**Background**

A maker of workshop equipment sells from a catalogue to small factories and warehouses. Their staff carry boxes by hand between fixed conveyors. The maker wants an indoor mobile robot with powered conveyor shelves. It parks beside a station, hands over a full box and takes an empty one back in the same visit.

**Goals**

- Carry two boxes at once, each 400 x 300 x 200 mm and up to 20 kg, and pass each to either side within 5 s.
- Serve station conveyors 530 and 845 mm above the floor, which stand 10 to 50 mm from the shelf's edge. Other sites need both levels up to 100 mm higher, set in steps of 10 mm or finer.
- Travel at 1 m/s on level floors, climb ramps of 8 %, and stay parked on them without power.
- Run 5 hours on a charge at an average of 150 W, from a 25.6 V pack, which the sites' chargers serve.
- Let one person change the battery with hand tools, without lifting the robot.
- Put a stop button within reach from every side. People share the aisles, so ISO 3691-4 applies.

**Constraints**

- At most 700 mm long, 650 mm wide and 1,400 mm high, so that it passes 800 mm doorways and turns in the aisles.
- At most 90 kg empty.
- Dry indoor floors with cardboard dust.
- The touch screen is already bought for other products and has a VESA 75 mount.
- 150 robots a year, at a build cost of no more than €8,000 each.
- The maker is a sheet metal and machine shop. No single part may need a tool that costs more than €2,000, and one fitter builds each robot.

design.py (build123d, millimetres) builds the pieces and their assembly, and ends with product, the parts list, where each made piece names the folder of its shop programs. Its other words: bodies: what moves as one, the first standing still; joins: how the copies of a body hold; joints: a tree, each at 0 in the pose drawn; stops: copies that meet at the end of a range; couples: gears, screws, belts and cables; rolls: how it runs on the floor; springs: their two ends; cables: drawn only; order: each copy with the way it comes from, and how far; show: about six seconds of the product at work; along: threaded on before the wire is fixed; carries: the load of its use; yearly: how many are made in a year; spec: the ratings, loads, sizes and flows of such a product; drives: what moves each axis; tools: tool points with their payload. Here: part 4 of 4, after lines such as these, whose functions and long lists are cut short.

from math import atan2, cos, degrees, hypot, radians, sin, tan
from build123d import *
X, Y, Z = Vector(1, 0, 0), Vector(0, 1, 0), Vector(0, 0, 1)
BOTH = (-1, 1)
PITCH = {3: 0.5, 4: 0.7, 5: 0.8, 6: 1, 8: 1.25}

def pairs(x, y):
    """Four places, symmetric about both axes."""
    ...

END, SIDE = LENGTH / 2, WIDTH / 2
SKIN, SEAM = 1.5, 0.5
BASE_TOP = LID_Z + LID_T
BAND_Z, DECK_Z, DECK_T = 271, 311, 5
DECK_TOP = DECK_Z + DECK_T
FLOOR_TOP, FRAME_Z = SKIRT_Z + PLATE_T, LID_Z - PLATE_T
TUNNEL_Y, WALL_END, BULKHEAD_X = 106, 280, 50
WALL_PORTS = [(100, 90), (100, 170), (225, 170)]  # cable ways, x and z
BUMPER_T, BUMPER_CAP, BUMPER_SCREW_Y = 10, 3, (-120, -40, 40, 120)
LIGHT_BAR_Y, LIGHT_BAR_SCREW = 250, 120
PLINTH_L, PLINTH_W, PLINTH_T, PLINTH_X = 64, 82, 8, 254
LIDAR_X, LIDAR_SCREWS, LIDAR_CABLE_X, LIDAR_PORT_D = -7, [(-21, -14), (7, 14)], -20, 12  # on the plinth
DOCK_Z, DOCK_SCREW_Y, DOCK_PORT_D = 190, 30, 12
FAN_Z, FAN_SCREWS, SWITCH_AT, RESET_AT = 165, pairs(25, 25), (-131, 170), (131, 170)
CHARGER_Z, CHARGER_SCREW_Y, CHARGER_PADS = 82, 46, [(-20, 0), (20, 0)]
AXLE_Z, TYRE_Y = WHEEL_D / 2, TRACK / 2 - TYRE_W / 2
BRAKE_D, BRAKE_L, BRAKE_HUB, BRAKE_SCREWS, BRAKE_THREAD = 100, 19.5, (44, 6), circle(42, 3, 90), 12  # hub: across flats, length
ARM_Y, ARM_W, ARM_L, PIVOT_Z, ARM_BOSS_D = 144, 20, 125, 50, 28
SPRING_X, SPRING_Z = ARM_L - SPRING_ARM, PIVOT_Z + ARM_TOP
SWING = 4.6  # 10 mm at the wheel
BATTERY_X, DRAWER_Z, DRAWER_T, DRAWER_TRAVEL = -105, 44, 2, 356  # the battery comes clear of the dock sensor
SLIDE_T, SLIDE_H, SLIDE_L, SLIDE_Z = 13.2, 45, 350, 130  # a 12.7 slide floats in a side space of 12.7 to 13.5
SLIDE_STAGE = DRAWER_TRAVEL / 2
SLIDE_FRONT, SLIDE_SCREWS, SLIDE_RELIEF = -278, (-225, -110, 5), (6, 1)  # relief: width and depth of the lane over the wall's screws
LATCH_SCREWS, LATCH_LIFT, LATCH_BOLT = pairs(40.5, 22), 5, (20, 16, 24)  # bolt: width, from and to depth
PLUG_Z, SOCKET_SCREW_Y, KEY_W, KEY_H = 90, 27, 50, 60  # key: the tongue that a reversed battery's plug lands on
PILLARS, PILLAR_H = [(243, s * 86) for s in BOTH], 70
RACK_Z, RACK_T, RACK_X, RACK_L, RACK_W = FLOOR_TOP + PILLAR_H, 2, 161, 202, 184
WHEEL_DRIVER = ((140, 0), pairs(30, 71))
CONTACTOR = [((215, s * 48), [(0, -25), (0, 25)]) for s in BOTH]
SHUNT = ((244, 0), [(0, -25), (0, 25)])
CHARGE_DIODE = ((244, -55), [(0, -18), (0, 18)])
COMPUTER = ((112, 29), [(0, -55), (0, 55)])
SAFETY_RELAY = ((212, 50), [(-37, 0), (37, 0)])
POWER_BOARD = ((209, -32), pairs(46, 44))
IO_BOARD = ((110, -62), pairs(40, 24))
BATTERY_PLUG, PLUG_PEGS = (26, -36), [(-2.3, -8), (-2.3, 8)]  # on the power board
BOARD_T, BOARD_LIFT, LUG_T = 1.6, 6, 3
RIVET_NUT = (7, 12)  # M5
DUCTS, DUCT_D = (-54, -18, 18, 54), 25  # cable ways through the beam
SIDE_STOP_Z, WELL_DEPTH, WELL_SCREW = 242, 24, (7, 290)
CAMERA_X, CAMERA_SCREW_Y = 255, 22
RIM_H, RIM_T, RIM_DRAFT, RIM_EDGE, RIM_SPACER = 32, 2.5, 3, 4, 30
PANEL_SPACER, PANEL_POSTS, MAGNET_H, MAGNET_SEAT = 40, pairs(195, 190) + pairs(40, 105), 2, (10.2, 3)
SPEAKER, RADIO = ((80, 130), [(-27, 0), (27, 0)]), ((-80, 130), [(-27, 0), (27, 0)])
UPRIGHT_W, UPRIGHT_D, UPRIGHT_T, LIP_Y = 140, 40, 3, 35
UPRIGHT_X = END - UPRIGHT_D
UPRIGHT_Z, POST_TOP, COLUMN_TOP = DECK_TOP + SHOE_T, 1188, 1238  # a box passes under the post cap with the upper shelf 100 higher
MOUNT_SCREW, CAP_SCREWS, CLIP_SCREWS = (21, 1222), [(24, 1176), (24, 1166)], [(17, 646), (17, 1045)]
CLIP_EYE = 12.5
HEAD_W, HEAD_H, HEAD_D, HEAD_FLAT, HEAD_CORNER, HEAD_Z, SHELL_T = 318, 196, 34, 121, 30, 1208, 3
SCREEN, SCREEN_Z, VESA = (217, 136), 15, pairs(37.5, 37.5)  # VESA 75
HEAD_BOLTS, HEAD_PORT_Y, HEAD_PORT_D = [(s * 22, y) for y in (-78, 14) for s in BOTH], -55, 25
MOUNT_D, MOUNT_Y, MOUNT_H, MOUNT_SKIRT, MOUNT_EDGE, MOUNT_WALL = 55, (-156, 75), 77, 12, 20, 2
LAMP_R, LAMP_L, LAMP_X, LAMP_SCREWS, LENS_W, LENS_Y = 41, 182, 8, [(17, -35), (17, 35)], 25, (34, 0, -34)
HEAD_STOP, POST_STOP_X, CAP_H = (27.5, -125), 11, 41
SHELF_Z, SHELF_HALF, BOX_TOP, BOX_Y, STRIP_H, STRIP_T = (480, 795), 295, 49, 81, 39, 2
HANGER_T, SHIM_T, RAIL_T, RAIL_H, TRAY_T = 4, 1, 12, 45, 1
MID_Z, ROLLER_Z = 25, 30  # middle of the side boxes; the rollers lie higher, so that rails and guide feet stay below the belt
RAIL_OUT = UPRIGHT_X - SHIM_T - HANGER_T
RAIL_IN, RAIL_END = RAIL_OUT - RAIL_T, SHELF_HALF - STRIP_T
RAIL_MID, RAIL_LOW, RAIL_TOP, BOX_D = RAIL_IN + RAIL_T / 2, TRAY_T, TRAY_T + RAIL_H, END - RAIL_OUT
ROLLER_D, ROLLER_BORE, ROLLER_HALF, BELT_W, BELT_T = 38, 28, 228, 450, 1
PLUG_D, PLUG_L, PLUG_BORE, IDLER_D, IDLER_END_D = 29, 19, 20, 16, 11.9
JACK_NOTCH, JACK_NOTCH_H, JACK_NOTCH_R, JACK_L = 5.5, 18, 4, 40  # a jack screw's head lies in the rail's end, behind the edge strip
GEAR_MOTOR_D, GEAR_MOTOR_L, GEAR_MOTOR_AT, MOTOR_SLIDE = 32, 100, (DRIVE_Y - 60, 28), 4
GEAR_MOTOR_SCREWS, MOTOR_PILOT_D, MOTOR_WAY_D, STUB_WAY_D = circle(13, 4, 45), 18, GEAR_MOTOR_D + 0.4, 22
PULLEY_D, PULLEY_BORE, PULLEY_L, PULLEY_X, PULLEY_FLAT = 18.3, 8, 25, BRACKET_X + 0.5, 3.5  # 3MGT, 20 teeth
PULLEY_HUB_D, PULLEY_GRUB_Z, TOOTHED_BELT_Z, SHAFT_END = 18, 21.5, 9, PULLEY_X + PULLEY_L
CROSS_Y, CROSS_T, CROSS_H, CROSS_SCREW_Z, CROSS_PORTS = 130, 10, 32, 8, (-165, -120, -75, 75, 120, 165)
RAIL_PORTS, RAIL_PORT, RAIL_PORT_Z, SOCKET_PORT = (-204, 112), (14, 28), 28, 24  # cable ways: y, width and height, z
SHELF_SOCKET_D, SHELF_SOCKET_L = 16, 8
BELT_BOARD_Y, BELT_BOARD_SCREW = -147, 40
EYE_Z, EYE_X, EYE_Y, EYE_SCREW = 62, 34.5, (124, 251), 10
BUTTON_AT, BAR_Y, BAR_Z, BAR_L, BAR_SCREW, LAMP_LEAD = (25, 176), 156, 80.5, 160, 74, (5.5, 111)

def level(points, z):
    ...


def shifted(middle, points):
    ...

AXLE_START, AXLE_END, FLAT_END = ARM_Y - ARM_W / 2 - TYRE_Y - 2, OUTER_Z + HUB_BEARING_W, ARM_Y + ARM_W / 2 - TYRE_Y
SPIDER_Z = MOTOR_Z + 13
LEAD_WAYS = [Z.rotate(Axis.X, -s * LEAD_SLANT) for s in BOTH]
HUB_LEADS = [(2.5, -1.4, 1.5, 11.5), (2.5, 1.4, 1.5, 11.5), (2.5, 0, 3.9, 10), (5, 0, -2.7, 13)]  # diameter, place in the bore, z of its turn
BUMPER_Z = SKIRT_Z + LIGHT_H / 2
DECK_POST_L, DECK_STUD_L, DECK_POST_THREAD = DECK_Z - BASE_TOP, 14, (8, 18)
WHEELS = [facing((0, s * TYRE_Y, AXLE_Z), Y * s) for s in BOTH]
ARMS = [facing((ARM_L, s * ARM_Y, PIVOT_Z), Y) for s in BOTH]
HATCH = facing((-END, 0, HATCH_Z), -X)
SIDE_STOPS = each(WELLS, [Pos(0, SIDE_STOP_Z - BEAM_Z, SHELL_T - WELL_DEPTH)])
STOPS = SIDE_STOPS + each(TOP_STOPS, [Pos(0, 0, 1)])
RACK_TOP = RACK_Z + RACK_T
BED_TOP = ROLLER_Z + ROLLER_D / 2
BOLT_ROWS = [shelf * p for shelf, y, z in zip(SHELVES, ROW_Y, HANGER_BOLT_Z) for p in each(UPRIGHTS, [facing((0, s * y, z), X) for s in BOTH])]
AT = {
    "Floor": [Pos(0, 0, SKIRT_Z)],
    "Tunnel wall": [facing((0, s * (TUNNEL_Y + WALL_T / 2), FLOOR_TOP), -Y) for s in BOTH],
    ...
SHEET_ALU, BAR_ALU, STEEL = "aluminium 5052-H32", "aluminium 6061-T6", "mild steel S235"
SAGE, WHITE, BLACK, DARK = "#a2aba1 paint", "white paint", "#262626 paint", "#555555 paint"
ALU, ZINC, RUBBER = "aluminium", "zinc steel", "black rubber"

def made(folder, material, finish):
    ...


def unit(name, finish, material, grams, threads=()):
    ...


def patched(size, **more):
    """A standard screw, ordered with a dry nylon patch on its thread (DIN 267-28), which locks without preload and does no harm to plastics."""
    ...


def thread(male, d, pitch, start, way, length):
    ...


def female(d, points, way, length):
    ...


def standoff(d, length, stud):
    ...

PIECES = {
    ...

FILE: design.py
    "Deck rim": made("deck_rim", "ABS", "white plastic"),
    "Deck panel": made("deck_panel", "ABS", "#222222 plastic"),
    "Shoe": made("shoe", SHEET_ALU, WHITE),
    "Column core": made("column_core", SHEET_ALU, WHITE),
    "Column cover": made("column_cover", SHEET_ALU, WHITE),
    "Post": made("post", SHEET_ALU, WHITE),
    "Post cap": made("post_cap", "PA12", DARK),
    "Lamp mount": made("lamp_mount", "PA12", DARK),
    "Bezel": made("bezel", "PA12", WHITE),
    "Head back": made("head_back", "PA12", WHITE),
    "Rail": made("rail", BAR_ALU, ALU),
    "Front rail": made("front_rail", BAR_ALU, ALU),
    "Crossmember": made("crossmember", BAR_ALU, ALU),
    "Bed": made("bed", BAR_ALU, ALU),
    "Roller": made("roller", BAR_ALU, ALU),
    "Roller stub": made("roller_stub", "steel C45", "blackened steel"),
    "Idler axle": made("idler_axle", "steel C45", "blackened steel"),
    "Motor plate": made("motor_plate", STEEL, ZINC),
    "Bearing bracket": made("bearing_bracket", BAR_ALU, ALU),
    "Hanger": made("hanger", BAR_ALU, ALU),
    "Hanger shim": made("hanger_shim", SHEET_ALU, ALU),
    "Nut bar": made("nut_bar", STEEL, ZINC),
    "Box block": made("box_block", BAR_ALU, ALU),
    "Near button box": made("button_box", SHEET_ALU, ALU),
    "Far button box": made("button_box_mirrored", SHEET_ALU, ALU),
    "Far sensor box": made("sensor_box", SHEET_ALU, ALU),
    "Near sensor box": made("sensor_box_mirrored", SHEET_ALU, ALU),
    "Front guide": made("front_guide", "stainless steel 304", "stainless steel"),
    "Rear guide": made("rear_guide", "stainless steel 304", "stainless steel"),
    "Edge strip": made("edge_strip", SHEET_ALU, ALU),
    "Nip bar": made("nip_bar", "aluminium 6063-T6", ALU),
    "Shelf tray": made("shelf_tray", SHEET_ALU, ALU),
    "Weld nut": unit("hexagon weld nut DIN 929 M8", BLACK, "steel", 6, female(8, [(0, 0, -0.9)], Z, 7.4)),
    "Pivot bush": unit("flanged wrapped bush 12 x 14 x 9, PTFE lined", "bronze", "steel", 4),
    "Axle plug": unit("sealing insert for a 12 mm bore, three 2.5 mm cores and a 5 mm cable", RUBBER, "rubber EPDM", 0.8),
    "Strap foam": unit("self-adhesive foam strip 30 x 3", RUBBER, "foam", 2),
    "Stator": unit("frameless outer-rotor motor 24 V 200 W, 6 N m, with Hall sensors", "copper", "steel", 950),
    "Rotor": unit("frameless outer-rotor motor 24 V 200 W, 6 N m, with Hall sensors", "steel", "steel", 460),
    "Encoder head": unit("magnetic ring encoder 4096 counts 5 V", "green plastic", "PA6", 12),
    "Encoder ring": unit("magnetic ring encoder 4096 counts 5 V", "black plastic", "steel", 14),
    "Axle seal": unit("lip seal 20 x 30 x 5 NBR", RUBBER, "rubber NBR", 5),
    "Tyre": unit("solid polyurethane tyre 170 x 50", "#8e998a plastic", "TPU", 430),
    "Brake body": unit("flat spring-applied brake 6 N m, 24 V 11 W, with release screws", ZINC, "steel", 760, female(5, level(BRAKE_SCREWS, FLAT_END), Z, BRAKE_THREAD)),
    "Brake disc": unit("flat spring-applied brake 6 N m, 24 V 11 W, with release screws", "#4a4038 plastic", "steel", 45),
    "Caster plate": unit("swivel castor 75 mm, 60 kg", ZINC, "steel", 140),
    "Caster fork": unit("swivel castor 75 mm, 60 kg", ZINC, "steel", 140),
    "Caster wheel": unit("swivel castor 75 mm, 60 kg", "#4a4a4a plastic", "PA6", 100),
    "Battery": unit("LiFePO4 battery 25.6 V 30 Ah with handles, protection board, CAN gauge, thermistor and 40 A fuse", "#27415f plastic", "ABS", 6800),
    "Slide outer": unit("three-member ball-bearing drawer slide 45 x 350, travel 356, tapped M4", ZINC, "steel", 180, female(4, [(x - SLIDE_FRONT, 0, 0) for x in SLIDE_SCREWS], Y, 3)),
    "Slide middle": unit("three-member ball-bearing drawer slide 45 x 350, travel 356, tapped M4", ZINC, "steel", 160),
    "Slide inner": unit("three-member ball-bearing drawer slide 45 x 350, travel 356, tapped M4", ZINC, "steel", 100, female(4, [(x - SLIDE_FRONT, SLIDE_T, 0) for x in SLIDE_SCREWS], -Y, 4.6)),
    "Latch frame": unit("front frame of a flush slam latch, with brass inserts", "white plastic", "PC", 17, female(3, level(LATCH_SCREWS, 0), Z, 4.4)),
    "Latch case": unit("spring-loaded flush slam latch", "#e6e4e4 plastic", "PC", 45),
    "Latch bolt": unit("spring-loaded flush slam latch", "#e6e4e4 plastic", "acetal", 18),
    "Battery socket": unit("floating blind-mate battery socket 50 A with three data pins", "black plastic", "PA6", 40, female(3, [(s * SOCKET_SCREW_Y, 0, 0) for s in BOTH], -Z, 6)),
    "Wheel driver": unit("dual servo driver 24 V, 2 x 15 A rated, 30 A peak, CAN, with logic supply input, soft start and dynamic braking", "#303030 paint", "aluminium", 430),
    "Contactor": unit("DC contactor 50 A with mirror contact, coil 24 V with suppressor", "black plastic", "PA6", 130),
    "Shunt regulator": unit("shunt regulator 30 V 25 W", "#c9a227 paint", "aluminium", 45),
    "Charge diode": unit("ideal diode module 60 V 30 A with 20 A fuse and status output", "#303030 paint", "aluminium", 30),
    "Rack pillar": unit("hexagon standoff M4 x 70, male and female", ZINC, "steel", 22, standoff(4, PILLAR_H, 5)),
    "Computer": unit("fanless computer 12 V 25 W with inertial unit", "#3a3f46 paint", "aluminium", 480),
    "Safety relay": unit("configurable safety relay 24 V 3 W with inputs for stop chain, 8k2 edge, two zones, watchdog and feedback, and four 2 A outputs", "#e8c51c plastic", "PA6", 150),
    "Board standoff": {"bought": "STANDOFF M3x8"},
    "Belt board standoff": unit("hexagon standoff M3 x 6, male and female, long stud", "brass", "brass", 1.5, standoff(3, BOARD_LIFT, 6)),
    "Light bar": unit("LED bar 24 V 3 W", "white plastic", "PC", 40),
    "Bumper": unit("safety switch edge 22 x 10 in its rail", "#5a5a5a plastic", "rubber EPDM", 210, female(3, [(END, y, 0) for y in BUMPER_SCREW_Y], X, 6)),
    "Bumper cap": unit("end cap for a safety switch edge", "#63d98f plastic", "PVC", 1),
    "Fan": unit("fan 60 x 15, 24 V 2 W", "black plastic", "PBT", 35, female(3, level(FAN_SCREWS, 0), -Z, 15)),
    "Charger block": unit("sprung charging contact block, 2 poles, 30 V 20 A", "black plastic", "PA6", 70, female(3, [(s * CHARGER_SCREW_Y, 0, -SKIN) for s in BOTH], -Z, 7)),
    "Charger pad": unit("sprung charging contact block, 2 poles, 30 V 20 A", "copper", "copper", 10),
    "Dock sensor": unit("infrared docking receiver 5 V", "white plastic", "ABS", 22),
    "Lidar base": unit("2D lidar 5 V 1 W, 12 m, with zone output", "#38383a plastic", "PC", 27, female(3, [(x - LIDAR_X, y, 0) for x, y in LIDAR_SCREWS], Z, 9)),
    "Lidar head": unit("2D lidar 5 V 1 W, 12 m, with zone output", "#2a9a96 plastic", "PC", 20),
    "Camera": unit("depth camera 5 V 3 W, USB", "#8c8f94 paint", "aluminium", 75, female(3, [(0, s * CAMERA_SCREW_Y, 0) for s in BOTH], -Z, 6)),
    "Speaker": unit("boxed speaker 8 ohm 3 W", "black plastic", "ABS", 45),
    "Radio": unit("wireless module 5 V 2 W, USB", "#d9d9d9 plastic", "ABS", 35),
    "Rim standoff": unit("hexagon standoff M3 x 30, male and female", "brass", "brass", 6, standoff(3, RIM_SPACER, 4.5)),
    "Panel standoff": unit("hexagon standoff M4 x 40, male and female", "blackened steel", "steel", 13, standoff(4, PANEL_SPACER, 6)),
    "Rivet nut": unit("flush blind rivet nut M5", ZINC, "steel", 2, female(5, [(0, 0, 0)], -Z, RIVET_NUT[1])),
    "Wall grommet": unit("cable grommet for a 32 mm hole", RUBBER, "rubber EPDM", 1.2),
    "Lidar grommet": unit("cable grommet for a 12 mm hole", RUBBER, "rubber EPDM", 0.3),
    "Lid grommet": unit("cable grommet for a 25 mm hole", RUBBER, "rubber EPDM", 1.8),
    "Deck grommet": unit("cable grommet for a 25 mm hole", RUBBER, "rubber EPDM", 1.8),
    "Head grommet": unit("cable grommet for a 25 mm hole", RUBBER, "rubber EPDM", 1.3),
    "Lamp grommet": unit("split cable grommet for a 6.4 mm hole", RUBBER, "rubber EPDM", 0.2),
    "Cable clip": unit("screw-on cable clip 7 mm", "white plastic", "PA6", 2, female(3, [(0, 0, 0)], -Z, 7.5)),
    "Cable saddle": unit("self-adhesive wire saddle 18 x 26", "white plastic", "PA6", 1.5),
    "Lamp": unit("wall-mount LED signal lamp, three colours, 24 V 2 W", "white plastic", "ABS", 190, female(4, level(LAMP_SCREWS, 0), Z, 10)),
    "Green lens": unit("wall-mount LED signal lamp, three colours, 24 V 2 W", "#1f7a33 plastic", "PC", 9),
    "Amber lens": unit("wall-mount LED signal lamp, three colours, 24 V 2 W", "#ffb041 plastic", "PC", 9),
    "Red lens": unit("wall-mount LED signal lamp, three colours, 24 V 2 W", "#b8242c plastic", "PC", 9),
    "Screen": unit("10.1 inch touch screen 12 V 6 W, VESA 75", "#50504c plastic", "glass", 520, female(4, level(VESA, 0), Z, 7)),
    "Stop body": unit("emergency stop switch 22 mm, two normally closed contacts 24 V 2 A", "#ececec plastic", "PA6", 30, [thread(True, 22, 1, (0, 0, 0), -Z, 14)]),
    "Stop cap": unit("emergency stop switch 22 mm, two normally closed contacts 24 V 2 A", "#a3222b plastic", "PA6", 12),
    "Stop collar": unit("yellow collar for a 22 mm stop button", "#f2cf2e plastic", "PA6", 5),
    "Stop nut": unit("panel nut M22 x 1", "black plastic", "PA6", 2, [thread(False, 22, 1, (0, 0, 0), -Z, 4)]),
    "Push button": unit("metal push button 19 mm, 24 V 1 A", "chrome", "stainless steel", 25, [thread(True, 19, 1, (0, 0, 0), -Z, 12)]),
    "Button nut": unit("panel nut M19 x 1", "chrome", "brass", 4, [thread(False, 19, 1, (0, 0, 0), -Z, 4)]),
    "Shelf socket": unit("round panel socket M16, six poles, 7 A, with lead", "chrome", "brass", 14, [thread(True, SHELF_SOCKET_D, 1, (0, 0, 0), -Z, 12)]),
    "Socket nut": unit("panel nut M16 x 1", "chrome", "brass", 3, [thread(False, SHELF_SOCKET_D, 1, (0, 0, 0), -Z, 4)]),
    "Belt": unit("antistatic polyurethane conveyor belt 450 x 1164 x 1 with guide strip and spiral lace", "#454543 plastic", "TPU", 620),
    "Gear motor": unit("brushless planetary gear motor 32 mm, 24 V 40 W, 27:1, with Hall sensors and built-in 5 A driver with enable input", "steel", "steel", 370, female(3, level(GEAR_MOTOR_SCREWS, 0), -Z, 6)),
    "Gear motor shaft": unit("brushless planetary gear motor 32 mm, 24 V 40 W, 27:1, with Hall sensors and built-in 5 A driver with enable input", "steel", "steel", 20),
    "Pulley": unit("toothed pulley 3MGT, 20 teeth, 15 wide, bore 8", ALU, "aluminium", 16,
                   [thread(False, 4, PITCH[4], way * PULLEY_HUB_D / 2 + Z * PULLEY_GRUB_Z, -way, (PULLEY_HUB_D - PULLEY_BORE) / 2) for way in (X, Y)]),
    "Toothed belt": unit("toothed belt 180-3MGT-15", RUBBER, "rubber CR", 7),
    "Lamp bar": unit("LED indicator bar 24 V 1 W", "#dcdce4 plastic", "PC", 24),
    "Load sensor": unit("photoelectric sensor with background suppression 24 V 20 mA, NPN", "#505050 plastic", "PBT", 20, female(3, [(0, s * EYE_SCREW, 0) for s in BOTH], Z, 7.5)),
    "Axle cap screw": patched("ISO4762 M6x25"),
    "Guide rod screw": patched("ISO10642 M5x12"),
    "Droop screw": patched("ISO4762 M5x10"),
    "Hub screw": patched("ISO7380 M4x10"),
    "Brake screw": patched("ISO4762 M5x30"),
    "Caster screw": {"bought": "ISO7380 M6x16"},
    "Slide wall screw": patched("ISO7380 M4x5"),
    "Slide tray screw": patched("ISO7380 M4x6"),
    "Latch screw": patched("ISO7380 M3x8"),
    "Socket screw": patched("ISO7380 M3x8"),
    "Floor unit screw": patched("ISO7380 M4x8"),
    "Rack screw": patched("ISO7380 M4x8"),
    "Rack unit screw": patched("ISO7380 M4x8"),
    "Board screw": patched("ISO7380 M3x6"),
    "Light bar screw": patched("ISO7380 M3x8"),
    "Cover screw": patched("ISO7380 M3x6", finish="blackened steel"),
    "Door screw": patched("ISO7380 M3x6", finish="blackened steel"),
    "Bumper screw": patched("ISO7380 M3x6"),
    "Rear unit screw": patched("ISO7380 M3x8", finish="blackened steel"),
    "Dock sensor screw": patched("ISO7380 M3x10", finish=ZINC),
    "Lid screw": patched("ISO7380 M3x6", finish="blackened steel"),
    "Lidar screw": patched("ISO10642 M3x16"),
    "Plinth screw": patched("ISO7380 M4x16", finish=ZINC),
    "Beam foot screw": patched("ISO7380 M4x12", finish="blackened steel"),
    "Deck screw": patched("ISO4762 M8x20"),
    "Beam screw": patched("ISO7380 M5x16"),
    "Band screw": patched("ISO7380 M4x6"),
    "Camera screw": patched("ISO10642 M3x10"),
    "Deck unit screw": patched("ISO7380 M3x8"),
    "Rim screw": patched("ISO7380 M3x8", finish="blackened steel"),
    "Panel magnet": {"bought": "MAGNET 10x2"},
    "Shoe bolt": {"bought": "ISO4762 M8x25"},
    "Column screw": patched("ISO7380 M3x5", finish=ZINC),
    "Clip screw": patched("ISO7380 M3x10", finish=ZINC),
    "Cap screw": patched("ISO7380 M3x10", finish="blackened steel"),
    "Lamp screw": patched("ISO7380 M4x12"),
    "Screen screw": patched("ISO10642 M4x20"),
    "Bezel screw": patched("ISO7380 M3x8"),
    "Head screw": patched("ISO4762 M4x10"),
    "Crossmember screw": patched("ISO10642 M4x20"),
    "Bed screw": patched("ISO10642 M3x8"),
    "Gear motor screw": patched("ISO10642 M3x10"),
    "Motor clamp screw": patched("ISO4762 M5x16"),
    "Bracket screw": patched("ISO4762 M4x35"),
    "Belt board screw": patched("ISO7380 M3x6"),
    "Hanger screw": patched("ISO10642 M5x12"),
    "Hanger bolt": patched("ISO4762 M5x16", finish=ZINC),
    "Rest screw": patched("ISO4762 M5x10", finish=ZINC),
    "Box top screw": patched("ISO7380 M3x6", finish=ZINC),
    "Box screw": patched("ISO7380 M5x55", finish=ZINC),
    "Load sensor screw": patched("ISO7380 M3x8"),
    "Guide screw": patched("ISO7380 M3x6", finish=ZINC),
    "Guide foot screw": patched("ISO7380 M3x8", finish=ZINC),
    "Lamp bar stud": {"bought": "STUD M3x10", "finish": "stainless steel"},
    "Lamp bar nut": {"bought": "ISO10511 M3", "finish": ZINC},
    "Caster nut": {"bought": "ISO7040 M6"},
    "Strap stud": {"bought": "STUD M4x10"},
    "Strap nut": {"bought": "ISO10511 M4"},
    "Rack nut": {"bought": "CLINCH M4"},
    "Door nut": {"bought": "CLINCH M3"},
    "Nip bar nut": {"bought": "CLINCH M4"},
    "Nip bar screw": patched("ISO7380 M4x8"),
    "Edge strip screw": patched("ISO7380 M3x6", finish=ZINC),
    "Shelf tray screw": patched("ISO7380 M3x6"),
    "Pivot clip": {"bought": "DIN6799 9"},
    "Well screw": {"bought": "TAPPING 2.9x9.5"},
    "Shoe dowel": {"bought": "ISO2338 6x12"},
    "Rail dowel": {"bought": "ISO2338 4x16"},
    "Shoe nut": {"bought": "ISO7040 M8"},
    "Cap insert": {"bought": "INSERT M3x6"},
    "Bezel insert": {"bought": "INSERT M3x6"},
    "Head insert": {"bought": "INSERT M4x6"},
    "Jack screw": patched("ISO4762 M5x40"),
    "Pulley set screw": patched("ISO4026 M4x5"),
    "Main switch": {"bought": "SWITCH rocker"},
    # All ball bearings are ordered as 2RS, sealed on both sides against cardboard dust.
    "Hub bearing inner": {"bought": "BEARING 6004"},
    "Hub bearing outer": {"bought": "BEARING 6004"},
    "Drive bearing inner": {"bought": "BEARING 6001"},
    "Drive bearing outer": {"bought": "BEARING 6001"},
    "Idler bearing inner": {"bought": "BEARING 6201"},
    "Idler bearing outer": {"bought": "BEARING 6201"},
    "Motor bearing inner": {"bought": "BEARING 688"},
    "Motor bearing outer": {"bought": "BEARING 688"},
}
PIECES["Deck post"]["threads"] = [thread(True, 8, PITCH[8], (0, 0, -2), -Z, DECK_STUD_L - 2), *female(8, [(0, 0, DECK_POST_L)], -Z, DECK_POST_THREAD[1])]
PIECES["Idler axle"]["threads"] = female(5, [(0, IDLER_END_D / 2, s * RAIL_MID) for s in BOTH], -Y, IDLER_END_D)


def copies(*names, part=(0, 1)):
    """The copies of these pieces; part (k, n) gives only the k-th of n equal shares."""
    k, n = part
    return [f"{name}-{i + 1}" for name in names for i in range(k * len(AT[name]) // n, (k + 1) * len(AT[name]) // n)]


def place(copy):
    name, _, number = copy.rpartition("-")
    return AT[name][int(number) - 1]


def axis(copy):
    return place(copy).z_axis.direction


def put(some, way, travel):
    return {"put": some, "from": list(way), "travel": travel}


def fit(some, travel=30, sign=1):
    """Copies that go in along their own axes: a step for each direction."""
    ways = {}
    for copy in some:
        ways.setdefault(tuple(round(sign * v, 3) + 0 for v in axis(copy)), []).append(copy)
    return [put(alike, way, travel) for way, alike in ways.items()]


def group(name, steps, way, travel):
    return [{"group": name, "steps": steps}, put(["@" + name], way, travel)]


def joined(some, others, how):
    """Each copy with the nearest of the others."""
    return [[a, min(others, key=lambda b: (place(a).position - place(b).position).length), how] for a in some]


def joint(name, kind, on, at, way, **more):
    return {"name": name, "type": kind, "on": on, "moves": name, "at": list(at), "axis": list(way), **more}


bodies, joints, joins, stops, couples, drives, springs = {"base": []}, [], [], [], [], [], []

# Chassis, beam and uprights are MIG welded, in stitches; the hatch is spot welded, the nuts projection welded.
# The beam stays as welded: the four deck posts share its load, and it works at under half the yield that is left beside its seams.
joins += [[c, "Floor-1", "weld"] for c in copies("Tunnel wall", "Bulkhead", "Caster bridge", "Pivot lug", "Pivot web", "Cover post")]
joins += [[c, "Top frame-1", "weld"] for c in copies("Tunnel wall", "Pivot web", "Cover post", "Sensor lug", "Weld nut")]
joins += joined(copies("Pivot lug", "Tunnel wall"), copies("Pivot web"), "weld") + [[c, "Bulkhead-1", "weld"] for c in copies("Tunnel wall")]
joins += [[c, "Rack-1", "press"] for c in copies("Rack nut", "Board standoff")] + [[c, "Battery tray-1", "press"] for c in copies("Strap stud")] + [["Strap foam-1", "Battery strap-1", "glue"]]
joins += [[c, "Beam foot-1", "weld"] for c in copies("Cross beam", "Gusset")] + [[c, "Cross beam-1", "weld"] for c in copies("Gusset")]
joins += [["Column core-1", "Shoe-1", "weld"], ["Post-1", "Shoe-2", "weld"], ["Hatch-1", "Battery tray-1", "weld"], ["Main switch-1", "Rear cover-1", "snap"]]
joins += [[c, "Rear cover-1", "press"] for c in copies("Door nut")]
joins += joined(copies("Shoe dowel"), copies("Shoe"), "press") + joined(copies("Bumper cap"), copies("Bumper"), "glue")
joins += [[c, "Bezel-1", "press"] for c in copies("Bezel insert")]
joins += [[c, "Head back-1", "press"] for c in copies("Head insert")] + joined(copies("Cap insert"), copies("Lamp mount", "Post cap"), "press")
joins += [[c, "Deck panel-1", "glue"] for c in copies("Panel magnet")] + joined(copies("Panel magnet"), copies("Panel standoff"), "magnet")
joins += [[c, "Cross beam-1", "crimp"] for c in copies("Rivet nut")] + joined(copies("Wall grommet"), copies("Tunnel wall"), "press")
joins += [[c, "Lid-1", "press"] for c in copies("Lidar grommet", "Lid grommet")] + [[c, "Deck plate-1", "press"] for c in copies("Deck grommet")] + [["Head grommet-1", "Column core-1", "press"]]
for k in (1, 2):  # acrylic on metal: elastic glue
    joins += [[f"Dark window-{k}", f"End band-{k}", "glue"], [f"Diffuser-{k}", f"Cover post-{k}", "glue"], [f"Diffuser-{k}", f"Cover post-{k + 2}", "glue"]]

for k, corner in enumerate(("front near", "front far", "rear near", "rear far"), 1):
    bodies[f"{corner} fork"], bodies[f"{corner} castor"] = [f"Caster fork-{k}"], [f"Caster wheel-{k}"]
    joints += [joint(f"{corner} fork", "hinge", "base", place(f"Caster fork-{k}").position, Z), joint(f"{corner} castor", "hinge", f"{corner} fork", place(f"Caster wheel-{k}").position, Y)]

bodies["drawer"] = copies("Battery tray", "Battery", "Battery strap", "Strap foam", "Strap stud", "Strap nut", "Slide inner", "Slide tray screw", "Hatch", "Latch frame", "Latch case", "Latch screw")
bodies["near stage"], bodies["far stage"], bodies["latch"] = ["Slide middle-1"], ["Slide middle-2"], copies("Latch bolt")
# The slides' middle members go half way, drawn along by their ball cages, and the drawer as far again. The latch's own spring shuts it
joints += [joint("near stage", "slide", "base", (BATTERY_X, -TUNNEL_Y, SLIDE_Z), -X, range=[0, SLIDE_STAGE], after={"latch": LATCH_LIFT}, holds_by=["Latch bolt-1", "Floor-1"]),
           joint("far stage", "slide", "base", (BATTERY_X, TUNNEL_Y, SLIDE_Z), -X, range=[0, SLIDE_STAGE], after={"latch": LATCH_LIFT, "near stage": SLIDE_STAGE}),
           joint("drawer", "slide", "near stage", (BATTERY_X, 0, SLIDE_Z), -X, range=[0, SLIDE_STAGE], after={"latch": LATCH_LIFT, "near stage": SLIDE_STAGE, "far stage": SLIDE_STAGE}),
           joint("latch", "slide", "drawer", HATCH.position + X * 20, Z, range=[0, LATCH_LIFT], holds_by="hand")]
stops += [{"joint": name, "at": at, "between": pair} for at in (0, SLIDE_STAGE)
          for name, pair in (("near stage", ["Slide middle-1", "Slide outer-1"]), ("far stage", ["Slide middle-2", "Slide outer-2"]), ("drawer", ["Slide inner-1", "Slide middle-1"]))]
stops += [{"joint": "latch", "at": at, "between": ["Latch bolt-1", "Latch case-1"]} for at in (0, LATCH_LIFT)]


def drive_module(k, side):
    """A hub motor on its sprung arm; gives its steps of assembly."""
    def of(*names):
        return copies(*names, part=(k, 2))

    s, n, arm, wheel = BOTH[k], k + 1, f"{side} arm", f"{side} wheel"
    out, inners, outers = Y * s, of("Hub bearing inner"), of("Hub bearing outer")
    bodies[arm] = of("Swing arm", "Pivot bush", "Axle cap", "Axle cap screw", "Wheel axle", "Axle plug", "Stator", "Encoder head", "Brake body", "Brake screw") + inners
    bodies[wheel] = of("Hub shell", "Rotor", "Hub cover", "Encoder ring", "Axle seal", "Hub screw", "Tyre", "Brake disc") + outers
    joints.extend([joint(arm, "hinge", "base", ARMS[k].position, Y, range=[-SWING, SWING]), joint(wheel, "hinge", arm, WHEELS[k].position, Y)])
    stops.extend({"joint": arm, "at": at, "between": [f"Swing arm-{n}", f"{pad}-{n}"]} for at, pad in ((-SWING, "Droop pad"), (SWING, "Bump ring")))
    springs.append({"copy": f"Spring-{n}", "from": ["base", [SPRING_X, s * ARM_Y, FRAME_Z]], "to": [arm, [SPRING_X, s * ARM_Y, SPRING_Z]]})
    drives.append({"joint": wheel, "by": of("Stator", "Rotor"), "rated": 6, "peak": 15, "speed": 810, "brake": True})
    joins.extend([c, f"Swing arm-{n}", "press"] for c in of("Pivot bush"))
    joins.extend([[outers[0], f"Hub cover-{n}", "press"], [outers[1], f"Hub shell-{n}", "press"], [*of("Axle seal", "Hub cover"), "press"], [*of("Axle plug", "Wheel axle"), "press"]])
    joins.extend([*of(*pair), "glue"] for pair in (("Stator", "Wheel axle"), ("Droop pad", "Droop washer"), ("Rotor", "Hub shell"), ("Tyre", "Hub shell"), ("Encoder ring", "Hub cover"), ("Encoder head", "Stator"), ("Bump ring", "Guide rod")))
    # The bearings are pressed in by their outer rings. The cover, with the stator on it, goes down two guide studs in the shell, so that the magnets can't pull it over.
    cover = [{"put": of("Hub cover")}, put([inners[0], outers[0]], out, 20), put(of("Encoder ring"), out, 15)]
    stator = [{"put": of("Wheel axle")}, put(of("Stator"), out, 60), put(of("Encoder head"), -out, 75), *group(f"{side} cover", cover, -out, 65)]
    motor = [{"put": of("Hub shell")}, put(of("Tyre"), out, 70), put(of("Rotor"), -out, 50), put([inners[1], outers[1]], -out, 60), *group(f"{side} stator", stator, -out, 70),
             *fit(of("Hub screw")), put(of("Axle seal"), -out, 50), put(of("Axle plug"), -out, 20), put(of("Brake body", "Brake disc"), -out, 50),
             *group(f"{side} swing arm", [{"put": of("Swing arm")}, *fit(of("Pivot bush"))], Z, 140), put(of("Axle cap"), -Z, 100), *fit(of("Axle cap screw")), *fit(of("Brake screw"), 40)]
    return [put(of("Guide rod"), -Z, 200), *fit(of("Guide rod screw")), put(of("Bump ring"), -Z, 100), put(of("Spring"), -Z, 190), *group(f"{side} module", motor, -Z, 160),
            put(of("Pivot pin"), out, 150), put(of("Pivot clip"), Z, 40), put(of("Droop pad"), -Z, 50), put(of("Droop washer"), -Z, 50), *fit(of("Droop screw"))]


def shelf(k, name):
    """A belt shelf; gives its steps of assembly."""
    # The shelf's height, the idler's take-up and the motor's slide are set with tools and locked, and are no joints
    # The belt is threaded round its rollers and closed by the pin of its lace; the toothed belt goes on together with its pulleys
    def of(*names):
        return copies(*names, part=(k, 2))

    def front(*names):
        return copies(*names, part=(2 * k, 4))

    def rear(*names):
        return copies(*names, part=(2 * k + 1, 4))

    belt, idler, motor = f"{name} belt", f"{name} idler", f"{name} motor"
    (drive_tube, idler_tube), pulleys, grubs, (shaft,) = of("Roller"), of("Pulley"), of("Pulley set screw"), of("Gear motor shaft")
    bodies[belt] = [drive_tube, pulleys[0], *grubs[:2], *of("Roller stub", "Drive bearing inner")]
    bodies[idler] = [idler_tube, *of("Idler bearing outer")]
    bodies[motor] = [shaft, pulleys[1], *grubs[2:], *of("Motor bearing inner")]
    joints.extend(joint(body, "hinge", "base", place(copy).position, X) for body, copy in ((belt, drive_tube), (idler, idler_tube), (motor, shaft)))
    couples.extend([{"follows": motor, "drive": belt, "between": pulleys[::-1], "belt": of("Toothed belt")[0]}, {"follows": idler, "drive": belt, "between": [idler_tube, drive_tube], "belt": of("Belt")[0]}])
    drives.append({"joint": belt, "by": [*of("Gear motor"), shaft], "rated": 1.5, "peak": 3, "speed": 600, "brake": False})
    for some, *others in (("Roller stub", "Roller"), ("Drive bearing inner", "Roller stub"), ("Drive bearing outer", "Rail", "Front rail"), ("Idler bearing outer", "Roller"), ("Idler bearing inner", "Idler axle"),
                          ("Motor bearing outer", "Bearing bracket"), ("Nip bar nut", "Nip bar"), ("Lamp bar stud", "Front guide"), ("Rail dowel", "Crossmember")):
        joins.extend(joined(of(some), of(*others), "press"))
    joins.extend([*pair, "press"] for pair in zip(of("Lamp grommet"), of("Far button box", "Near button box")))
    joins.extend(joined(of("Cable saddle"), of("Bed"), "glue"))

    def box(corner, cover, way, fittings):
        share = (4 * k + corner, 8)
        steps = [{"put": of(cover)}, *fittings, put(copies("Box block", part=share), -Z, 70), *fit(copies("Box top screw", part=share))]
        return group(f"{name} {cover.lower()}", steps, way, 70)

    def button(n):
        return [put([f"Push button-{n}"], Z, 40), put([f"Button nut-{n}"], -Z, 60), put([f"Lamp grommet-{n}"], Z, 10)]

    def eyes(n):
        return [put(copies("Load sensor", part=(n, 4)), Z, 20), *fit(copies("Load sensor screw", part=(n, 4)))]

    members = [step for member, dowels in zip(of("Crossmember"), (front("Rail dowel"), rear("Rail dowel"))) for step in group(member.lower(), [{"put": [member]}, *fit(dowels, 20)], -X, 20)]
    drive_roller = [{"put": [drive_tube]}, *fit(of("Roller stub"))]
    idler_roller = [{"put": [idler_tube]}, put(of("Idler axle"), X, 520), put(front("Idler bearing inner", "Idler bearing outer"), -X, 50), put(rear("Idler bearing inner", "Idler bearing outer"), X, 50)]
    gear_motor = [{"put": of("Motor plate")}, put(of("Gear motor", "Gear motor shaft"), -X, 50), *fit(of("Gear motor screw"))]
    bracket = [{"put": of("Bearing bracket")}, put(of("Motor bearing inner", "Motor bearing outer"), X, 15)]
    tray = [{"put": of("Shelf tray")}, *[step for bar, nuts in zip(of("Nip bar"), (front("Nip bar nut"), rear("Nip bar nut"))) for step in group(bar.lower(), [{"put": [bar]}, *fit(nuts, 10)], Z, 20)],
            *fit(of("Nip bar screw"))]
    # The motor's clamp screws are tightened last, with the toothed belt on and taut.
    steps = [{"put": of("Rail")}, put(rear("Drive bearing inner", "Drive bearing outer"), -X, 20),
             *members, *fit(rear("Crossmember screw")), put(of("Bed"), Z, 20), *fit(of("Bed screw")), put(of("Cable saddle"), -Z, 20),
             *group(f"{name} drive roller", drive_roller, -X, 60), *group(f"{name} idler roller", idler_roller, -X, 50), {"put": of("Belt"), "in_place": "wound"},
             *group(f"{name} front rail", [{"put": of("Front rail")}, put(front("Drive bearing inner", "Drive bearing outer"), X, 20)], -X, 60), *fit(front("Crossmember screw")), *fit(of("Jack screw"), JACK_L + 10),
             *group(f"{name} gear motor", gear_motor, X, 120), put(pulleys, X, 45), *fit(grubs, 10), {"put": of("Toothed belt"), "in_place": "wound"},
             *group(f"{name} bracket", bracket, X, 40), *fit(of("Bracket screw"), 40), *fit(of("Motor clamp screw")),
             *fit(of("Belt board standoff")), put(of("Belt board"), X, 20), *fit(of("Belt board screw")), put(front("Hanger"), -X, 30),
             *group(f"{name} hanger", [{"put": rear("Hanger")}, put(of("Shelf socket"), X, 20), put(of("Socket nut"), -X, 20)], X, 30), *fit(of("Hanger screw")),
             *box(0, "Far button box", -X, button(2 * k + 1)), *box(1, "Near button box", -X, button(2 * k + 2)), *box(2, "Near sensor box", X, eyes(2 * k)), *box(3, "Far sensor box", X, eyes(2 * k + 1)),
             *fit(of("Box screw"), 65), *group(f"{name} front guide", [{"put": of("Front guide")}, *fit(of("Lamp bar stud"), 15, -1)], Z, 40), put(of("Rear guide"), Z, 40),
             *fit(of("Guide screw", "Guide foot screw")), *fit(of("Lamp bar")), *fit(of("Lamp bar nut")),
             *group(f"{name} tray", tray, -Z, 60), *fit(of("Shelf tray screw")), *[put([strip], Y * s, 20) for s, strip in zip(BOTH, of("Edge strip"))], *fit(of("Edge strip screw"))]
    # The nut bars go in between an upright's lips and are screwed fast; the shelf is then set down on those screws' heads.
    bars = [{"put": [bar], "path": [list(axis(bar) * 2), [0, -place(bar).position.Y, 0], list(axis(bar) * -40)]} for bar in of("Nut bar")]
    return [*bars, *fit(of("Rest screw")), *group(f"{name} shelf", steps, Z, 1300 - SHELF_Z[k]), *fit(of("Hanger bolt")), put(of("Hanger shim"), Z, 100)]


def stop_button(n, way):
    return [put([f"Stop body-{n}", f"Stop cap-{n}"], way, 70), put([f"Stop nut-{n}"], -way, 100)]


drawer = [{"put": copies("Battery tray")}, put(copies("Hatch"), -X, 20), *fit(copies("Strap stud"), 15, -1),
          *[put(copies("Slide outer", "Slide middle", "Slide inner", part=(k, 2)), Y * s, 20) for k, s in enumerate(BOTH)], *fit(copies("Slide tray screw"), 15),
          put(copies("Latch frame"), -X, 15), {"put": copies("Latch case", "Latch bolt"), "path": [[5, 0, 0], [0, 0, 110]]}, *fit(copies("Latch screw"), 12),
          put(copies("Battery"), Z, 140), {"group": "strap", "steps": [{"put": copies("Battery strap")}, put(copies("Strap foam"), -Z, 20)]},
          {"put": ["@strap"], "path": [[20, 0, 0], [0, 0, 40]]}, *fit(copies("Strap nut"))]
rack = [{"put": copies("Rack")}, put(copies("Rack nut", "Board standoff"), -Z, 15), put(copies("Computer", "Safety relay"), Z, 20), *fit(copies("Rack unit screw")),
        put(copies("Power board", "IO board"), Z, 20), *fit(copies("Board screw"))]
rear_cover = [{"put": copies("Rear cover")}, *fit(copies("Door nut"), 10), put(copies("Bumper"), X, 160), put(copies("Bumper cap"), -X, 40), *fit(copies("Bumper screw")),
              put(copies("Charger block", "Charger pad"), -X, 20), *fit(copies("Rear unit screw")[4:]), put(["Main switch-1", "Push button-5"], X, 40), put(["Button nut-5"], -X, 40)]
door = [{"put": copies("Service door")}, put(copies("Fan"), -X, 20), *fit(copies("Rear unit screw")[:4])]
deck = [{"put": copies("Deck plate")}, put(copies("Camera"), -Z, 20), *fit(copies("Camera screw")),
        *group("column", [{"put": ["Shoe-1"]}, put(copies("Column core"), Z, 20), put(copies("Shoe dowel", part=(0, 2)), -Z, 20)], Z, 20),
        *group("post", [{"put": ["Shoe-2"]}, put(copies("Post"), Z, 20), put(copies("Shoe dowel", part=(1, 2)), -Z, 20)], Z, 20),
        *fit(copies("Shoe bolt")), *fit(copies("Shoe nut")), put(copies("End band", "Side band"), -Z, 60), *fit(copies("Band screw")), *fit(copies("Dark window"))]
head = [{"put": copies("Head back")}, *fit(copies("Head insert")), put(copies("Screen"), -X, 20), *fit(copies("Screen screw")),
        *group("bezel", [{"put": copies("Bezel")}, *fit(copies("Bezel insert"))], -X, 50), *fit(copies("Bezel screw"))]
lamp_mount = [{"put": copies("Lamp mount")}, *fit(copies("Cap insert")[:2]), put(copies("Lamp", "Green lens", "Amber lens", "Red lens"), Z, 20), *fit(copies("Lamp screw")), put(["Stop collar-1"], Z, 20), *stop_button(3, Z)]
post_cap = [{"put": copies("Post cap")}, *fit(copies("Cap insert")[2:]), put(["Stop collar-2"], Z, 20), *stop_button(4, Z)]
order = [
    {"put": copies("Floor")}, put(copies("Pivot lug"), Z, 20), put(copies("Pivot web"), Z, 70), put(copies("Tunnel wall"), Z, 170), put(copies("Caster bridge"), Z, 170), put(copies("Bulkhead"), Z, 180),
    *group("top frame", [{"put": copies("Top frame")}, *fit(copies("Weld nut"), 10)], Z, 20),
    *fit(copies("Cover post", "Sensor lug")), *fit(copies("Wall grommet"), 10),
    put(copies("Battery socket"), -X, 380), *fit(copies("Socket screw")), {"group": "drawer", "steps": drawer}, {"put": ["@drawer"], "path": [[0, 0, 4], [-390, 0, 0]]}, *fit(copies("Slide wall screw")),
    *drive_module(0, "near"), *drive_module(1, "far"), put(copies("Caster plate", "Caster fork", "Caster wheel"), -Z, 100), *fit(copies("Caster screw")),
    *[{"put": copies("Caster nut", part=(k, 4)), "path": [[0, 0, 12], [x, y, 0]]} for k, (x, y) in enumerate(pairs(140, 140))],
    put(copies("Wheel driver", "Contactor", "Shunt regulator", "Charge diode"), X, 240), *fit(copies("Floor unit screw")), {"put": copies("Rack pillar"), "path": [[0, 0, 10], [60, 0, 0]]},
    {"group": "rack", "steps": rack}, {"put": ["@rack"], "path": [[10, 0, 0], [0, 0, 4], [250, 0, 0]]}, *fit(copies("Rack screw")),
    put(["Light bar-1"], -Y, 50), put(["Light bar-2"], Y, 50), *fit(copies("Light bar screw")),
    put(["Corner cover-1"], -X - Y, 40), put(["Corner cover-2"], Y - X, 40), *fit(copies("Diffuser")), *fit(copies("Side cover", "Front strip")), *group("rear cover", rear_cover, X, 160), *fit(copies("Cover screw")),
    put(copies("Dock sensor"), -X, 20), *fit(copies("Dock sensor screw")), *group("lid", [{"put": copies("Lid")}, *fit(copies("Lidar grommet", "Lid grommet"))], Z, 40), *fit(copies("Lid screw")),
    *[step for k in (0, 1) for step in group(f"lidar {k + 1}", [{"put": [f"Lidar plinth-{k + 1}"]}, put(copies("Lidar base", "Lidar head", part=(k, 2)), Z, 20), *fit(copies("Lidar screw", part=(k, 2)))], Z, 30)],
    *fit(copies("Plinth screw")), *group("beam", [{"put": copies("Beam foot")}, put(copies("Cross beam"), Z, 20), put(copies("Gusset"), Z, 110), *fit(copies("Rivet nut"))], Z, 20), *fit(copies("Beam foot screw")),
    *[step for k, s in enumerate(BOTH, 1) for step in group(f"side stop {k}", [{"put": [f"Button well-{k}"]}, *stop_button(k, Y * s)], Y * s, 80)], *fit(copies("Well screw")), *fit(copies("Deck post")),
    *group("deck", deck, Z, 80), *fit(copies("Deck screw", "Beam screw", "Deck grommet")), put(copies("Speaker", "Radio"), Z, 20), *fit(copies("Deck unit screw", "Rim standoff", "Panel standoff")),
    put(copies("Column cover"), -X, 60), put(copies("Deck rim"), Z, 60), *fit(copies("Rim screw", "Column screw")),
    *group("deck panel", [{"put": copies("Deck panel")}, put(copies("Panel magnet"), -Z, 10)], Z, 30),
    put(copies("Cable clip"), Z, 30), *fit(copies("Clip screw")), *shelf(0, "lower"), *shelf(1, "upper"),
    *group("head", head, -X, 30), *fit(copies("Head screw", "Head grommet")), *group("lamp mount", lamp_mount, Z, 120), *group("post cap", post_cap, Z, 60), *fit(copies("Cap screw")),
    *group("service door", door, X, 40), *fit(copies("Door screw")),  # last: the leads from above are plugged in through its opening
]

# ---- Cables
# Their ties, their plugs and the sleeve that a motor's cable wears inside its axle aren't drawn
CABLE_BEND = 3.4  # radius, in diameters
RED, GREY, PALE = "red rubber", "#8a8d90 plastic", "white plastic"
# Plugs, from the middle of their board.
POWER_PLUGS = {"battery": BATTERY_PLUG, "switch": (26, -19.5), "motor rail": (27, 12), "lower": (25, -5), "upper": (25, 29), "computer": (-41, -3), "IO": (8.5, -42), "driver": (-4, -42), "relay": (-8, 42)}
IO_PLUGS = {"supply": (38, -8), "relay": (38, 8), "CAN": (27, 23), "battery": (16, 23), "dock": (4, 23), "lamp": (-10, 23), "charger": (-24, 23), "fan": (28, -23), "near light": (19, -23), "far light": (10, -23)}
BELT_PLUGS = {"supply": (-11, -11.3), "motor": (-18, 11.5), "near button": (-20, -2.7), "far button": (-29, -2.7), "near lamp": (-20, 3.6), "far lamp": (-29, 3.6),
              "far inner": (4, -13), "near outer": (0, 13), "far outer": (11, 13), "near inner": (23, 13)}
PLUG_LEVEL = RACK_TOP + BOARD_LIFT + BOARD_T
POWER, IO = ({name: (*shifted(board[0], [p])[0], PLUG_LEVEL) for name, p in plugs.items()} for board, plugs in ((POWER_BOARD, POWER_PLUGS), (IO_BOARD, IO_PLUGS)))
PC = {name: (COMPUTER[0][0] + 33, COMPUTER[0][1] + 9 * (k - 4), RACK_TOP + 36)
      for k, name in enumerate(("IO", "supply", "screen", "front camera", "rear camera", "front lidar", "rear lidar", "radio", "speaker"))}
RELAY = {name: (SAFETY_RELAY[0][0] + s * 24, SAFETY_RELAY[0][1] + 8 * (k - 3), RACK_TOP + 23)
         for s, row in zip(BOTH, (("IO", "near brake", "near stop", "head stop", "post stop", "far stop", "far brake"), ("supply", "near coil", "rear zone", "front zone", "bumper", "reset", "far coil")))
         for k, name in enumerate(row)}
DRIVER_X, DRIVER_TOP = [WHEEL_DRIVER[0][0] + s * 39 for s in BOTH], FLOOR_TOP + 30
STUD_X, STUD_Y, STUD_Z = [CONTACTOR[0][0][0] + s * 9 for s in BOTH], CONTACTOR[1][0][1], FLOOR_TOP + 46
SOCKET_X, REAR_X, DECK_LANE = BULKHEAD_X + 12, END - SKIN, DECK_TOP + 16
RACK_GAP, WALL_LANE = (RACK_W / 2 + TUNNEL_Y) / 2, TUNNEL_Y + 7.5  # leads rise beside the rack, and run outside a wall to the axle
cables = []


def lead(d, finish, *corners, on="base", last=0):
    """A cable through these corners, which are rounded; its last straights lie on another body."""
    points = [Vector(p) for p in corners]
    ways = [(b - a).normalized() for a, b in zip(points, points[1:])]
    carriers = ["base"] * (len(ways) - last) + [on] * last
    through = [["base", points[0], ways[0]]]
    for p, a, b, before, after in zip(points[1:], ways, ways[1:], carriers, carriers[1:]):
        reach = max(CABLE_BEND * d * tan(radians(a.get_angle(b) / 2)), d)
        through += [[before, p - a * reach, a], [after, p + b * reach, b]]
    through.append([on, points[-1], ways[-1]])
    cables.append({"d": d, "finish": finish, "through": [[body, [round(v, 2) for v in p], [round(v, 4) for v in way]] for body, p, way in through]})


def lane(a, z, *onward):
    """Up from a plug to the level z, and along it through the further places."""
    return [a, *level([a[:2], *onward], z)]


def bridge(a, z, b):
    return [*lane(a, z, b[:2]), b]


def riser(a, x, s, z, b):
    """From a place under the rack, up beside it at x to the level z, and down into a plug."""
    return [a, (x, s * RACK_GAP, a[2]), *bridge((x, s * RACK_GAP, a[2]), z, b)[1:]]


def duct(plug, z, k, x, y, top, *onward):
    """From a plug up through one of the beam's ducts to the level top."""
    return [*lane(plug, z, (x, DUCTS[k] + y)), *level([(x, DUCTS[k] + y), *onward], top)]

def shelf_cables(z, feed):
    """A shelf's feed plugs into the socket in its rear hanger; all leads but the near sensors' reach the board through the rail's near port."""
    mid, face, (near, far) = z + ROLLER_Z, RAIL_OUT + BOARD_LIFT + BOARD_T, RAIL_PORTS
    inner, outer, socket = near + 3.5, near - 3.5, RAIL_OUT + HANGER_T
    eye_x, button_x, lamp_x = RAIL_OUT + EYE_X, -RAIL_OUT - BUTTON_AT[0], -RAIL_OUT - LAMP_LEAD[0]

    def plug(name, turn_x, y, w):
        u, v = BELT_PLUGS[name]
        return [(turn_x, y, mid + w), *[(x, BELT_BOARD_Y + u, z + MID_Z + v) for x in (turn_x, face)]]

    lead(6, PALE, *feed, (socket + SHELF_SOCKET_L, 0, z + MID_Z))
    lead(6, PALE, (socket - 12, 0, z + MID_Z), (CROSS_PORTS[5], 0, z + MID_Z), (CROSS_PORTS[5], inner, mid - 9), *plug("supply", 276, inner, -9))
    motor_y, motor_z = GEAR_MOTOR_AT[0], z + GEAR_MOTOR_AT[1]
    lead(5, RUBBER, (RAIL_OUT - GEAR_MOTOR_L, motor_y, motor_z), (CROSS_PORTS[4], motor_y, motor_z), (CROSS_PORTS[4], inner, mid + 7), *plug("motor", 271, inner, 7))
    for name, down, w in (("far inner", [(eye_x, EYE_Y[0], mid + 6), (RAIL_OUT + 14, far, mid + 6)], 7),
                          ("far outer", [(eye_x, EYE_Y[1], z + 8), (eye_x, far + 34, z + 8), (eye_x, far, mid - 7)], -7)):
        lead(3, GREY, (*down[0][:2], z + BOX_TOP), *down, (CROSS_PORTS[3], far, mid + w), (CROSS_PORTS[3], outer, mid + w), *plug(name, 282, outer, w))
    for name, y in (("near inner", -EYE_Y[0]), ("near outer", -EYE_Y[1])):
        u, v = BELT_PLUGS[name]
        lead(3, GREY, (eye_x, y, z + BOX_TOP), *level([(eye_x, y), *([(eye_x, BELT_BOARD_Y + u)] if y < near else []), (face, BELT_BOARD_Y + u)], z + MID_Z + v))
    for s, side, y, port in ((-1, "near", outer, outer), (1, "far", inner, far)):
        way = [] if s < 0 else [(CROSS_PORTS[1], port), (CROSS_PORTS[1], y)]
        button_y, lamp_y = s * BUTTON_AT[1], s * LAMP_LEAD[1]
        lead(3, GREY, (button_x, button_y, z + BOX_TOP - 22), (button_x, button_y, mid - 15), (button_x, port, mid - 10), (-RAIL_IN + 20, port, mid - 10),
             *level(way or [(0, y)], mid - 3), *plug(f"{side} button", 268 - 4 * s, y, -3))
        lead(3, PALE, (lamp_x, lamp_y, z + BAR_Z - 10.5), (lamp_x, lamp_y, mid + 2), *level([(lamp_x - 5, port)] * (s < 0) + way, mid + 2), *plug(f"{side} lamp", 268 - 4 * s, y, 2))


def hub_leads(s):
    """From the wheel driver through the wall and the axle to the stator: three phase cores and the sensors' cable, side by side."""
    axle, side = WHEELS[s > 0], ("near", "far")[s > 0]
    for d, u, v, turn in HUB_LEADS:
        x, y, way = DRIVER_X[0] + u, s * (WALL_LANE + u), LEAD_WAYS[v > 0]
        bend = Vector(-s * u, v, turn)
        lead(d, GREY if v < 0 else "#e0701c plastic", *lane((x, s * (44 - 3 * v), DRIVER_TOP), WALL_PORTS[0][1] + v, (x, y)), (50, y, AXLE_Z + 20 + v), (u, y, AXLE_Z + v),
             *[(axle * Pos(bend + way * reach)).position for reach in (0, (SPIDER_Z - turn - 0.4 * d) / way.Z)], on=f"{side} arm", last=2)


# Supply rails
#   Battery, 25.6 V, fused at 40 A in the pack; charged through the rear contacts at 29.2 V, 15 A. All that hangs on that fuse alone has 6 mm2 a pole.
#   A fused diode keeps those contacts dead off the charger; the rear lidar finds the charger, the dock sensor a station's beacon.
#   Motor rail, 25.6 V, 40 A: battery, two contactors in series, wheel driver and shunt regulator; by a stud on the power board, fused at 5 A each, the two belt motors.
#   Logic rail, 25.6 V, 4 A: battery, Mega-Fit plug (two 23 A pins a pole) and 7.5 A fuse on the power board, main switch; it feeds only the two converters. The board has one return.
#   24 V, regulated, 2.1 A: safety relay with contactor coils and brakes (2 A fuse); IO board, wheel driver's logic and both belt boards' logic (1.5 A fuse).
#   12 V, 5 A, from the power board: computer, its USB loads and screen, 3.7 A in all. 5 V, 3 A, from the computer's USB: lidars, cameras, radio.
#   5 V and 3.3 V, 0.5 A, from the IO board: its controller and the dock sensor. 3.3 V, 0.5 A, on each belt board.
# Drives, sensors and stops, each with a cable of its own; on a board, no two plugs with different pins are alike
#   Hub motors, 8 A rated and 20 A peak: wheel driver, by three 1.5 mm2 cores; Hall sensors and encoder by a screened cable of 10 x 0.08 mm2; all through the axle.
#   Wheel brakes, 0.5 A each: an output of the safety relay each. They close on a stop, on a fault and without power, and together hold 115 kg on 12 %.
#   Belt motors, 2.2 A rated and 4.5 A peak, with built-in drivers: belt board, which also reads four load sensors and two buttons and lights two lamp bars;
#   one feed from the power board brings motor rail, 24 V and CAN. The level belts need no brake: gearhead and slider bed hold a box.
#   Safety relay: four stop buttons on two channels, the bumper on its 8k2 input, both lidars' zone outputs, the IO board's watchdog pulses, the reset button
#   and the contactors' mirror contacts, in their four-core coil leads. It feeds both coils and both brakes, and so stops all four drives.
#   IO board: fan, light bars, signal lamp, dock sensor, the relay's state, the battery's gauge (CAN) and the charge diode's status; it pulses only while the computer answers.
#   Computer: lidars, cameras, radio, speaker and screen; CAN through the IO board and the power board to the wheel driver and the shelves.
lead(5, RED, (SOCKET_X, -12, STUD_Z), (90, -12, STUD_Z), (170, -STUD_Y, STUD_Z), (STUD_X[0] - 4.5, -STUD_Y, STUD_Z))
lead(5, RED, (STUD_X[1], 4.5 - STUD_Y, STUD_Z), (STUD_X[1], STUD_Y - 4.5, STUD_Z))
lead(5, RED, *lane((DRIVER_X[1], STUD_Y, DRIVER_TOP), STUD_Z + 1.5, (STUD_X[0] - 4.5, STUD_Y)))
lead(5, RUBBER, *lane((DRIVER_X[1], 12, DRIVER_TOP), STUD_Z + 2, (SOCKET_X, 12)))
lead(4, RUBBER, *bridge((DRIVER_X[1], -14, DRIVER_TOP), 92, (SHUNT[0][0], -14, FLOOR_TOP + 18)))
DIODE_IN, DIODE_OUT, DIODE_STATUS = level(shifted(CHARGE_DIODE[0], [(4, 7), (-5, 2), (7, -8)]), FLOOR_TOP + 16)
lead(6, RUBBER, *lane(DIODE_IN, CHARGER_Z, (REAR_X - 10, DIODE_IN[1])))
lead(6, RUBBER, *lane(DIODE_OUT, 101, (150, -20)), *level([(100, -14), (SOCKET_X, -14)], 96))
lead(3, GREY, DIODE_STATUS, *level([DIODE_STATUS[:2], (DIODE_STATUS[0], -RACK_GAP)], 67), *riser((160, -RACK_GAP, 67), 130, -1, 146, IO["charger"]))
BATTERY_PINS = [(POWER["battery"][0] + s * 2.85, *POWER["battery"][1:]) for s in BOTH]
lead(5, RUBBER, (DRIVER_X[1], -24, DRIVER_TOP), *riser((DRIVER_X[1], -24, 93), DRIVER_X[1], -1, 158, BATTERY_PINS[0]))
lead(5, RED, *riser((STUD_X[0], -STUD_Y - 4.5, STUD_Z), STUD_X[0], -1, 150, BATTERY_PINS[1]))
lead(5, RED, (DRIVER_X[1], -36, DRIVER_TOP), *riser((DRIVER_X[1], -36, 88), 168, -1, 164, POWER["motor rail"]))
lead(3, GREY, (DRIVER_X[1], -52, DRIVER_TOP), *riser((DRIVER_X[1], -52, 81), 192, -1, 140, POWER["driver"]))
lead(3, GREY, (SOCKET_X, -18, 83), *riser((76, -18, 83), 76, -1, 140, IO["battery"]))
(SWITCH_X, PORT_Z), DOOR_X = WALL_PORTS[2], END - 15
lead(5, RUBBER, *lane(POWER["switch"], PORT_Z, (SWITCH_X, -85), (SWITCH_X, SWITCH_AT[0]), (END - 17, SWITCH_AT[0])))
lead(3, GREY, *lane(RELAY["reset"], PORT_Z, (SWITCH_X, 90), (SWITCH_X, RESET_AT[0]), (END - 22, RESET_AT[0])))
lead(4, RUBBER, *bridge(POWER["computer"], 163, PC["supply"]))
lead(4, GREY, *bridge(POWER["IO"], 144, IO["supply"]))
lead(4, RUBBER, *bridge(POWER["relay"], 153, RELAY["supply"]))
lead(3, GREY, *bridge(PC["IO"], 160, IO["CAN"]))
lead(3, GREY, *bridge(IO["relay"], 150, RELAY["IO"]))
lead(3, RUBBER, *lane(IO["fan"], 190, (267, -85)), (267, -85, 125), (DOOR_X + 7, 60, 125), (DOOR_X + 7, 60, 150), (DOOR_X + 7, 30, 150))  # with slack to lay the door aside
lead(3, GREY, (END, 80, BUMPER_Z), *bridge((270, 80, BUMPER_Z), 150, RELAY["bumper"]))
lead(3, GREY, *lane(IO["dock"], 174, (40, 0), (-245, 0)), (-270, 0, DOCK_Z), (-END, 0, DOCK_Z))
for s, side in zip(BOTH, ("near", "far")):
    (port_x, port_z), brake_x, brake_z = WALL_PORTS[1], 33, AXLE_Z + 31
    hub_leads(s)
    lead(4, RUBBER, *riser((STUD_X[1], s * (STUD_Y + 17), 76), STUD_X[1], s, 150, RELAY[f"{side} coil"]))
    lead(4, RUBBER, *lane(RELAY[f"{side} brake"], port_z - 5, (port_x + 4, s * 80), (port_x + 4, s * 124)), *level([(brake_x, s * 124), (brake_x, s * (TYRE_Y + FLAT_END))], brake_z), on=f"{side} arm", last=1)
    lead(3, RUBBER, *lane(IO[f"{side} light"], port_z + 5 + 2 * s, *([(port_x - 2, 80)] if s > 0 else []), (port_x - 2, s * 104), (port_x - 6, s * LIGHT_BAR_Y)), (port_x - 6, s * LIGHT_BAR_Y, FLOOR_TOP + 16))
for s, end, x in zip(BOTH, ("front", "rear"), (-4, 6)):
    for plug, y in ((PC[f"{end} lidar"], 2), (RELAY[f"{end} zone"], -2)):
        lidar = (s * (PLINTH_X + LIDAR_CABLE_X), y)
        lead(3, GREY, *lane(plug, 178 - 11 * s, *([(0, 36 + y)] if s < 0 else []), lidar), (*lidar, BASE_TOP + PLINTH_T))
    lead(4, GREY, *duct(PC[f"{end} camera"], 180 + 3 * s, 2, x, 3 - 3 * s, DECK_LANE, (s * 70, 24)), *level([(s * 70, 24), (s * (CAMERA_X - 12), 24)], DECK_Z - 15))
lead(3, RUBBER, *duct(PC["speaker"], 170, 3, 6, -3, DECK_TOP + 10, (SPEAKER[0][0], 80), (SPEAKER[0][0], SPEAKER[0][1] - 22)))
lead(3, GREY, *duct(PC["radio"], 176, 3, -6, -3, DECK_TOP + 10, (RADIO[0][0], 76), (RADIO[0][0], RADIO[0][1] - 30)))
lead(4, RUBBER, *duct(RELAY["near stop"], 198, 0, 0, -7, SIDE_STOP_Z), (SIDE_STOPS[0] * Pos(0, 0, -38)).position)
lead(4, RUBBER, *duct(RELAY["far stop"], 196, 3, 0, 7, SIDE_STOP_Z), (SIDE_STOPS[1] * Pos(0, 0, -38)).position)
lead(4, PALE, *duct(RELAY["head stop"], 186, 0, -5, 4, DECK_LANE, (-200, -26), (-266, -26)), *level([(-266, -26), (HEAD_STOP[0] - END, HEAD_STOP[1])], COLUMN_TOP + 22), (STOPS[2] * Pos(0, 0, -38)).position)
CLIP_AT = (UPRIGHT_X + CLIP_SCREWS[0][0], UPRIGHT_T + CLIP_EYE - UPRIGHT_W / 2)
lead(4, PALE, *duct(RELAY["post stop"], 192, 0, 5, 4, DECK_LANE, (200, -30), (276, -30)), (276, -30, 360), (*CLIP_AT, 420), (*CLIP_AT, 1120), (UPRIGHT_X + POST_STOP_X, 0, 1170), (STOPS[3] * Pos(0, 0, -38)).position)
LAMP_HOLE = (LAMP_X + LAMP_SCREWS[0][0] - END, 0)
lead(4, PALE, *duct(IO["lamp"], 182, 1, -7, 2, DECK_LANE, (-272, -14)), (-272, -14, 1190), (*LAMP_HOLE, 1250), (*LAMP_HOLE, COLUMN_TOP + MOUNT_H))
lead(6, PALE, *duct(PC["screen"], 184, 2, -5, -5, DECK_LANE + 8, (-260, 0)), *level([(-260, 0), (-END - SCREEN_Z, 0)], HEAD_Z + HEAD_PORT_Y))
for k, name in enumerate(("lower", "upper")):
    x, y, bight = 276 + 4 * k, 20 * k - 8, 200 * BOTH[k]  # slack under the deck panel, for setting the shelf higher
    shelf_cables(SHELF_Z[k], [*duct(POWER[name], 174 + 7 * k, 1, 4, 10 * k - 5, DECK_LANE + 8, (115, y), (115, bight), (165, bight), (165, y), (x, y)), (x, y, SHELF_Z[k] - 40), (x, 0, SHELF_Z[k] + MID_Z)])

BELT_TOP = [z + BED_TOP + BELT_T for z in SHELF_Z]
product = {
    "name": "Conveyor shelf mobile robot",
    "yearly": 150,
    "pieces": PIECES,
    "bodies": bodies,
    "joins": joins,
    "joints": joints,
    "stops": stops,
    "couples": couples,
    "springs": springs,
    "drives": drives,
    "rolls": {"along": [1, 0, 0], "wheels": [["near wheel", "Tyre-1"], ["far wheel", "Tyre-2"]] + [[body, names[0]] for body, names in bodies.items() if body.endswith("castor")]},
    "tools": [{"on": f"Bed-{2 * k + 1}", "at": [0, 0, z], "payload_kg": 20} for k, z in enumerate(BELT_TOP)],
    "carries": [{"on": copies("Bed", part=(k, 2)), "newtons": 200} for k in (0, 1)],
    "cables": cables,
    "order": order,
    "show": [{"move": {"roll": 600}, "seconds": 1.6}, {"light": True, "seconds": 0.4}, {"move": {"upper belt": -720}, "seconds": 1.3, "steady": True},
             {"move": {"lower belt": 720}, "seconds": 1.3, "steady": True}, {"move": {"roll": 0}, "seconds": 1.6}],
    "spec": {"grams": 75000, "volts": 25.6, "watts": 150, "run_hours": 5, "mates": [["Head back-1", "VESA 75"]]},
}
